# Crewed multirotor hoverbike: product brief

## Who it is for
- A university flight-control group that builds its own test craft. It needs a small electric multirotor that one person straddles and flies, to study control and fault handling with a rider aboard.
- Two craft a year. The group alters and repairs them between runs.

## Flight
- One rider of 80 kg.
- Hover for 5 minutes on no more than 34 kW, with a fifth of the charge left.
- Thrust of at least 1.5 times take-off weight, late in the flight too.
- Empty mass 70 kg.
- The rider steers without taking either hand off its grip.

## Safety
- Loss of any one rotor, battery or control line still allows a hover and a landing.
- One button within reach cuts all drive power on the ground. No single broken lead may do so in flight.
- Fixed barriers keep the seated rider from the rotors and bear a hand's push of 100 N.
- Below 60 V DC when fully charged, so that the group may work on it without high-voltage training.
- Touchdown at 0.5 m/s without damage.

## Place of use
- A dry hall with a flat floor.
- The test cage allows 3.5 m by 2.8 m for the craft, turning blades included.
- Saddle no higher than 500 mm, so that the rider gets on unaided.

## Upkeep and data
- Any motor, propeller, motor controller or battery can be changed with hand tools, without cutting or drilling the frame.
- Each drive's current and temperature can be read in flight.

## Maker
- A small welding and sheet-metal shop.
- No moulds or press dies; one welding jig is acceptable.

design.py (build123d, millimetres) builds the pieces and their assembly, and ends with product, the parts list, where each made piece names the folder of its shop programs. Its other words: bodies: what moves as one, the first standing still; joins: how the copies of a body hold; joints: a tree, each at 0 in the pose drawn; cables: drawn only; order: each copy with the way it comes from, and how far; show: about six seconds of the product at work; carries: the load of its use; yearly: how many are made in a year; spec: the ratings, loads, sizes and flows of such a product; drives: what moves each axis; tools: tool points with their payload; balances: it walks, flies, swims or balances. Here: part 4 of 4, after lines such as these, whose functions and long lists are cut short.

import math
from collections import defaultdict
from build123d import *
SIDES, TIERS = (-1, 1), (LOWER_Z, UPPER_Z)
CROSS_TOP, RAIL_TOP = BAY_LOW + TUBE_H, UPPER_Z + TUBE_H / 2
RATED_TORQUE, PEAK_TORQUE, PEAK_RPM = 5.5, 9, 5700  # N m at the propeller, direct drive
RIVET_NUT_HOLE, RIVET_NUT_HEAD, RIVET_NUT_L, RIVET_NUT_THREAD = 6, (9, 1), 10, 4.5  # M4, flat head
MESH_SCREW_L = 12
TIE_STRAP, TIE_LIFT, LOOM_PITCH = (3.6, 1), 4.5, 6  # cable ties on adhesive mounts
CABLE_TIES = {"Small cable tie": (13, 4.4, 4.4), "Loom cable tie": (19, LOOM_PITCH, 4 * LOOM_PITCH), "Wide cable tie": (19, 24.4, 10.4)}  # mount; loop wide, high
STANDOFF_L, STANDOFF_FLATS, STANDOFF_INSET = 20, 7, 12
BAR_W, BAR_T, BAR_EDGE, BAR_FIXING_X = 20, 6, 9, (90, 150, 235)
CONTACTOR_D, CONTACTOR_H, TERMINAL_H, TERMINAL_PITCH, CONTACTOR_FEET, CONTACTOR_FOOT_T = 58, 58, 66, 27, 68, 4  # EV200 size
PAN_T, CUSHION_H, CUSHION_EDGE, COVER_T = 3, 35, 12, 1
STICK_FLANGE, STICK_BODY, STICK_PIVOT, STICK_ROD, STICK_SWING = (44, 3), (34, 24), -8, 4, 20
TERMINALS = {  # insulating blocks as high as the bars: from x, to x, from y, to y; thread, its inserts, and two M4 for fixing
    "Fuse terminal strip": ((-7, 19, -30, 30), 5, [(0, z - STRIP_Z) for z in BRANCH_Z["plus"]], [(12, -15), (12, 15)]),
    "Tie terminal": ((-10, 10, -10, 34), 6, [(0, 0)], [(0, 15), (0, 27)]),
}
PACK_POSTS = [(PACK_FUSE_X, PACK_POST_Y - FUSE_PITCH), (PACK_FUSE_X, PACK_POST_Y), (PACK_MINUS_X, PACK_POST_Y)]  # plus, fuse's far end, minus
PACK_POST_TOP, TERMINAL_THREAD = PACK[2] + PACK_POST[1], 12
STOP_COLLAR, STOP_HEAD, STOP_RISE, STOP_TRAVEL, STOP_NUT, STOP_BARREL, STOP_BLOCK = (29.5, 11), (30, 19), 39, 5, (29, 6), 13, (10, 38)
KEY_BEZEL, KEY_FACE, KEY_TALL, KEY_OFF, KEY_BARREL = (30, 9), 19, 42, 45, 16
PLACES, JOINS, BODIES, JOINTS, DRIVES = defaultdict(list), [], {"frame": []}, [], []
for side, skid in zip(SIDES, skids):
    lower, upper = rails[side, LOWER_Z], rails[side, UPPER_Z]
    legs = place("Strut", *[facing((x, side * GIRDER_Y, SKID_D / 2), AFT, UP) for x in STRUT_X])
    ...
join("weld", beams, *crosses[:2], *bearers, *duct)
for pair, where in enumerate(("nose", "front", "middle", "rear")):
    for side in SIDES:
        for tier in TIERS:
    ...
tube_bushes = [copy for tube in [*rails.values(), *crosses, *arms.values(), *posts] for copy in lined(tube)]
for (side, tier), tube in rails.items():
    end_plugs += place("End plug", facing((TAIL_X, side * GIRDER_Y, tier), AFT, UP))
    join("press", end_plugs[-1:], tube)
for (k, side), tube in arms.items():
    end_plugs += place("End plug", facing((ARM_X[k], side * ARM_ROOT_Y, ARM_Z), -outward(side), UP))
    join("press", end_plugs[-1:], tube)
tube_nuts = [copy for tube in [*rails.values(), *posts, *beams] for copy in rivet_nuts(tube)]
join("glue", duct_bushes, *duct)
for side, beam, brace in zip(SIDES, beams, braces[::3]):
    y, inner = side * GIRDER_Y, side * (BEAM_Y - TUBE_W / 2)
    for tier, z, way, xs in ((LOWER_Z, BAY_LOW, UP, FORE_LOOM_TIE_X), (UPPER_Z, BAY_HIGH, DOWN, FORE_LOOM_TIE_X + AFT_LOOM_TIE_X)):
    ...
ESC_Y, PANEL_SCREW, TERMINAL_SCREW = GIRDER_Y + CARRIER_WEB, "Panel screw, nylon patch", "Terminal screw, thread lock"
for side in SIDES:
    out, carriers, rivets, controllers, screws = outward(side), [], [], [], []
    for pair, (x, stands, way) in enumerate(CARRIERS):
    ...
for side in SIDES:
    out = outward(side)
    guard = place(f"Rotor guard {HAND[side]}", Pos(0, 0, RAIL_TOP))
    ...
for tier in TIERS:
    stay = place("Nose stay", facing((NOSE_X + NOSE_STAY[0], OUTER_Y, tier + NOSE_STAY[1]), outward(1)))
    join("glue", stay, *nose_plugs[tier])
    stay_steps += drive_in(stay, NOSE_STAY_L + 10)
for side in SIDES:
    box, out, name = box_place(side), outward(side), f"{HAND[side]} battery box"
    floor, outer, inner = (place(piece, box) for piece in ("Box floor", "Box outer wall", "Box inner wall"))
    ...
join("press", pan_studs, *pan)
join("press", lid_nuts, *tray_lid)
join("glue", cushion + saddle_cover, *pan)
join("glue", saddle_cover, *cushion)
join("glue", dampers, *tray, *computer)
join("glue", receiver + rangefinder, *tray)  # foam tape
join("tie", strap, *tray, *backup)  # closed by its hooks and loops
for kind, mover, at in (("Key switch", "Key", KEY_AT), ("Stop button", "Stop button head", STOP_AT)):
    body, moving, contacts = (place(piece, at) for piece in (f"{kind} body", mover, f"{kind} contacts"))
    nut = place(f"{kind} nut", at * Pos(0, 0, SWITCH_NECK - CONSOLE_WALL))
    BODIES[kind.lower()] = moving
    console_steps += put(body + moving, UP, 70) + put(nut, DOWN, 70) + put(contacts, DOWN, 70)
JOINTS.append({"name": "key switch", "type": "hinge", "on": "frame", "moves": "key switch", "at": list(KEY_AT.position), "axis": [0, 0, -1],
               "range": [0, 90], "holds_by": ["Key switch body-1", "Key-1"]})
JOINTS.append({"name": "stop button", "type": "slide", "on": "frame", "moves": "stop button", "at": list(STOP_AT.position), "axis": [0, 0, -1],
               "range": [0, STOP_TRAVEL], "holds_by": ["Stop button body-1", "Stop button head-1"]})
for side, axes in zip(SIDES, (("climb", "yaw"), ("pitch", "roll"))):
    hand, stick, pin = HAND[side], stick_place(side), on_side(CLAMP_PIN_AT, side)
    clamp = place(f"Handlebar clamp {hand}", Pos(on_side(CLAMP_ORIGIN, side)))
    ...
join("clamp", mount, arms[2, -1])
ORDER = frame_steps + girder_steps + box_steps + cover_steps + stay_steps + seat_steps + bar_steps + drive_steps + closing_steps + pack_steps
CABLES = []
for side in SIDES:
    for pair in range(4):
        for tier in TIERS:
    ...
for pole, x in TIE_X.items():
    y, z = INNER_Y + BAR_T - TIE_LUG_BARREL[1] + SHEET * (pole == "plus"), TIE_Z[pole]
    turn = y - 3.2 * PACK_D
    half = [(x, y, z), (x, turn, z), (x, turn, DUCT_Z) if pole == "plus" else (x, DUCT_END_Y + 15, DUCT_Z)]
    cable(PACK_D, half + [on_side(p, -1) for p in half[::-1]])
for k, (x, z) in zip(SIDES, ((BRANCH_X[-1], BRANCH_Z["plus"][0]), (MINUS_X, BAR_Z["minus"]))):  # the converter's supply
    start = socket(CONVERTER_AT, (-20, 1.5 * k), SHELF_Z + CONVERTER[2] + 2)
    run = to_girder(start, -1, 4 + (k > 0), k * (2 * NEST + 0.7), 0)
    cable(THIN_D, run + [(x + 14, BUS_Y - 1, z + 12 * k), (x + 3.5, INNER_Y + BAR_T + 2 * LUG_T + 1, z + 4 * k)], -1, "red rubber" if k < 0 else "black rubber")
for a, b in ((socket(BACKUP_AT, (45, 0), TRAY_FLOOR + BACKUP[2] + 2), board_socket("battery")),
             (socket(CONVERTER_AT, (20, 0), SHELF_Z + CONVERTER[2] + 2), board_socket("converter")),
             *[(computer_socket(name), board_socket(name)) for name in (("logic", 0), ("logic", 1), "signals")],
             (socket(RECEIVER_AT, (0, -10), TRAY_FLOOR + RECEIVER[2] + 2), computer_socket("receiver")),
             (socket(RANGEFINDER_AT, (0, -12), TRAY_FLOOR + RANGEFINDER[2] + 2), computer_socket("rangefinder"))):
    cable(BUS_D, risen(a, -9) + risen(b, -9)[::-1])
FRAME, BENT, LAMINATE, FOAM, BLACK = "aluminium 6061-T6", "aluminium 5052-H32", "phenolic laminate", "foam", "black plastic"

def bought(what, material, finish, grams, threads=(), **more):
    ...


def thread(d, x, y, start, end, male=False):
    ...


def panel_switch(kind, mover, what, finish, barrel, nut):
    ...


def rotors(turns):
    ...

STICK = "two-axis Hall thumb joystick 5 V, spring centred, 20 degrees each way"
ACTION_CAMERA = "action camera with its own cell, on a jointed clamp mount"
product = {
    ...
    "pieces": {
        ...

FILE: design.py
        "Battery pack": bought("lithium polymer battery pack 14S 51.8 V 18 Ah 45C, M6 posts, charge socket, with CAN cell monitor, protection and thermistor",
                               "pouch cells", "#20304a plastic", 6000, [thread(6, x, y, PACK_POST_TOP, PACK_POST_TOP - TERMINAL_THREAD) for x, y in PACK_POSTS]),
        "Contactor": bought("sealed DC contactor 500 A, coil 9-36 V with economiser, 1.7 W holding, 1 NO auxiliary contact", "PBT", BLACK, 430,
                            [thread(6, 0, k * TERMINAL_PITCH / 2, TERMINAL_H, TERMINAL_H - TERMINAL_THREAD) for k in SIDES]),
        "Fuse": bought("bolt-down fuse 500 A 70 V DC, sand-filled ceramic, breaks 20 kA, centres 51", "copper", "grey plastic", 30),
        "Branch fuse": bought("bolt-down fuse 150 A 70 V DC, sand-filled ceramic, breaks 20 kA, centres 30", "copper", "blue plastic", 9),
        **{name: bought(f"insulating terminal block {BAR_T} high, {len(inserts)} x M{size} brass inserts", "PBT-GF30 V0", BLACK, 6 + 3 * len(inserts),
                        [thread(size, x, y, 0, BAR_T) for x, y in inserts] + [thread(4, x, y, 0, BAR_T) for x, y in fixings])
           for name, (_, size, inserts, fixings) in TERMINALS.items()},
        "Ring lug": bought("crimp ring terminal M5, 6-10 mm2", "copper", "tin", 3),
        "Pack lug": bought("crimp ring terminal M6, 50 mm2", "copper", "tin", 15),
        **{name: bought("crimp ring terminal M6, 50 mm2, angled 90 degrees", "copper", "tin", 18) for name in ("Tie lug", "Feed lug")},
        "Standoff": bought("hexagon standoff M4 x 20, female-female, 7 across flats, brass", "brass", "nickel", 5, [thread(4, 0, 0, 0, STANDOFF_L)]),
        **panel_switch("Key switch", "Key", "key switch for a 22 mm hole, off and on, 1 NO, 10 A", "chrome", KEY_BARREL, 5),
        **panel_switch("Stop button", "Stop button head", "emergency stop button 22 mm, 30 mm head, twist release, 4 NC", "red plastic", STOP_BARREL, STOP_NUT[1]),
        "Flight computer": bought("flight computer 5 V 3 W, two supply inputs, three IMUs, barometer, six CAN ports", "ABS", "orange plastic", 90),
        "Display": bought("CAN status display 5 V 1 W, with 100 dB sounder", "PC", BLACK, 60),
        "Rangefinder": bought("laser rangefinder 0.1-12 m with optical flow sensor, CAN, 5 V", "ABS", BLACK, 15),
        "Damper": bought("self-adhesive damping pad 14 x 14 x 8", "foam", "blue foam", 1),
        "Backup battery": bought("lithium iron phosphate battery 4S 13.2 V 1.5 Ah, with balancer, protection and thermistor", "pouch cells", "#20304a plastic", 185),
        "Strap": bought("hook-and-loop battery strap 16 x 200", "webbing", "black fabric", 4, flexible=True),
        "Converter": bought("DC-DC converter 36-60 V to 14.4 V 5 A, fused", "aluminium", "aluminium", 90),
        "Receiver": bought("radio receiver 2.4 GHz 5 V for unmanned test flights", "ABS", BLACK, 15),
        "Stick base": bought(STICK, "PA6-GF30", BLACK, 24), "Stick yoke": bought(STICK, "acetal", BLACK, 3), "Stick lever": bought(STICK, "aluminium", "aluminium", 5),
        "Camera mount": bought(ACTION_CAMERA, "PC", BLACK, 90), "Camera": bought(ACTION_CAMERA, "PC", "dark grey plastic", 90),
        "Motor screw, thread lock": {"bought": "ISO4762 M4x12"}, "Motor bolt, thread lock": {"bought": "ISO4762 M4x50"},
        "Propeller screw, thread lock": {"bought": "ISO4762 M4x20"},
        "Handlebar bolt": {"bought": "ISO4762 M5x50"}, "Clamp bolt, thread lock": {"bought": "ISO4762 M5x40"},
        "Controller screw, thread lock": {"bought": "ISO4762 M3x16"}, "Tab screw, nylon patch": {"bought": "ISO7380 M4x16"},
        PANEL_SCREW: {"bought": "ISO7380 M4x8"}, "Console screw, nylon patch": {"bought": "ISO7380 M4x16"},
        "Lug screw, thread lock": {"bought": "ISO7380 M5x8"}, "Tie screw, thread lock": {"bought": "ISO7380 M6x8"},
        TERMINAL_SCREW: {"bought": "ISO7380 M6x10"}, "Fuse screw, thread lock": {"bought": "ISO7380 M5x6"},
        "Mesh screw, nylon patch": bought("flanged button head screw M4 x 12, ISO 7380-2, with nylon patch", "steel", "zinc steel", 1.7,
                                          [thread(4, 0, 0, 0, -MESH_SCREW_L, male=True)]),
        "Nylon screw": bought("nylon button screw M4 x 8", "PA6", BLACK, 0.2, [thread(4, 0, 0, 0, -8, male=True)]),
        "Tapping screw": {"bought": "TAPPING 2.9x9.5"}, "Nut, thread lock": {"bought": "ISO4032 M5"}, "Floor stud": {"bought": "STUD M5x12"},
        "Saddle stud": {"bought": "STUD M5x50"}, "Clinch nut M3": {"bought": "CLINCH M3"}, "Clinch nut M4": {"bought": "CLINCH M4"},
        "Rivet nut": bought("blind rivet nut M4, flat head, sheet 0.5-3, steel", "zinc steel", "zinc steel", 1.4,
                            [thread(4, 0, 0, RIVET_NUT_THREAD - RIVET_NUT_L, -RIVET_NUT_L)]),
        "Rivet": bought("blind rivet 4 x 8, dome, aluminium, grip 3 to 5", "aluminium AlMg3.5", "aluminium", 0.7, set=True),
        **{name: bought("blind rivet 4 x 8, large flange 12, aluminium, grip 3 to 5", "aluminium AlMg3.5", "aluminium", 0.9, set=True)
           for name in ("Mesh rivet", "Guard rivet")},
        "Cable bush": bought("snap-in cable grommet, nylon, hole 16, bore 13, wall to 2", "PA6", BLACK, 0.7),
        "Shoulder bush": bought("nylon shoulder bush 8 x 5 x 4, as a cable grommet", "PA6", BLACK, 0.2),
        **{name: bought(f"adhesive tie mount {mount} x {mount} with its nylon tie, {TIE_STRAP[0]} wide", "PA6", BLACK, 1.2) for name, (mount, _, _) in CABLE_TIES.items()},
    },
    "bodies": BODIES,
    "joins": JOINS,
    "joints": JOINTS,
    "drives": DRIVES,
    "tools": [{"on": "Saddle pan-1", "at": [-120, 0, CROSS_TOP + PAN_T], "payload_kg": 80}],
    "balances": True,  # it flies
    "carries": [{"on": ["Saddle pan-1"], "newtons": 800}],  # foot bar and grips take a share of the rider's weight
    "cables": CABLES,
    "order": ORDER,
    "show": [{"move": {"key switch": 90}, "seconds": 0.5},
             {"move": rotors(2), "seconds": 1.2},
             {"move": {**rotors(6), "climb stick": -STICK_SWING}, "seconds": 1.3, "steady": True},
             {"move": {**rotors(11), "climb stick": 0, "pitch stick": -STICK_SWING, "roll stick": 12}, "seconds": 1.3, "steady": True},
             {"move": {**rotors(16), "pitch stick": STICK_SWING, "roll stick": -12, "yaw stick": STICK_SWING}, "seconds": 1.3, "steady": True},
             {"move": {**rotors(19), "pitch stick": 0, "roll stick": 0, "yaw stick": 0}, "seconds": 1}],
    "spec": {"grams": 70000, "volts": 51.8, "watts": 34000, "run_hours": 0.083, "rpm": PEAK_RPM,
             "loads": [{"on": f"Motor base-{k}", "newtons": 230, "way": [0, 0, 1]} for k in (2, 6, 14)]},  # full thrust of one rotor
}
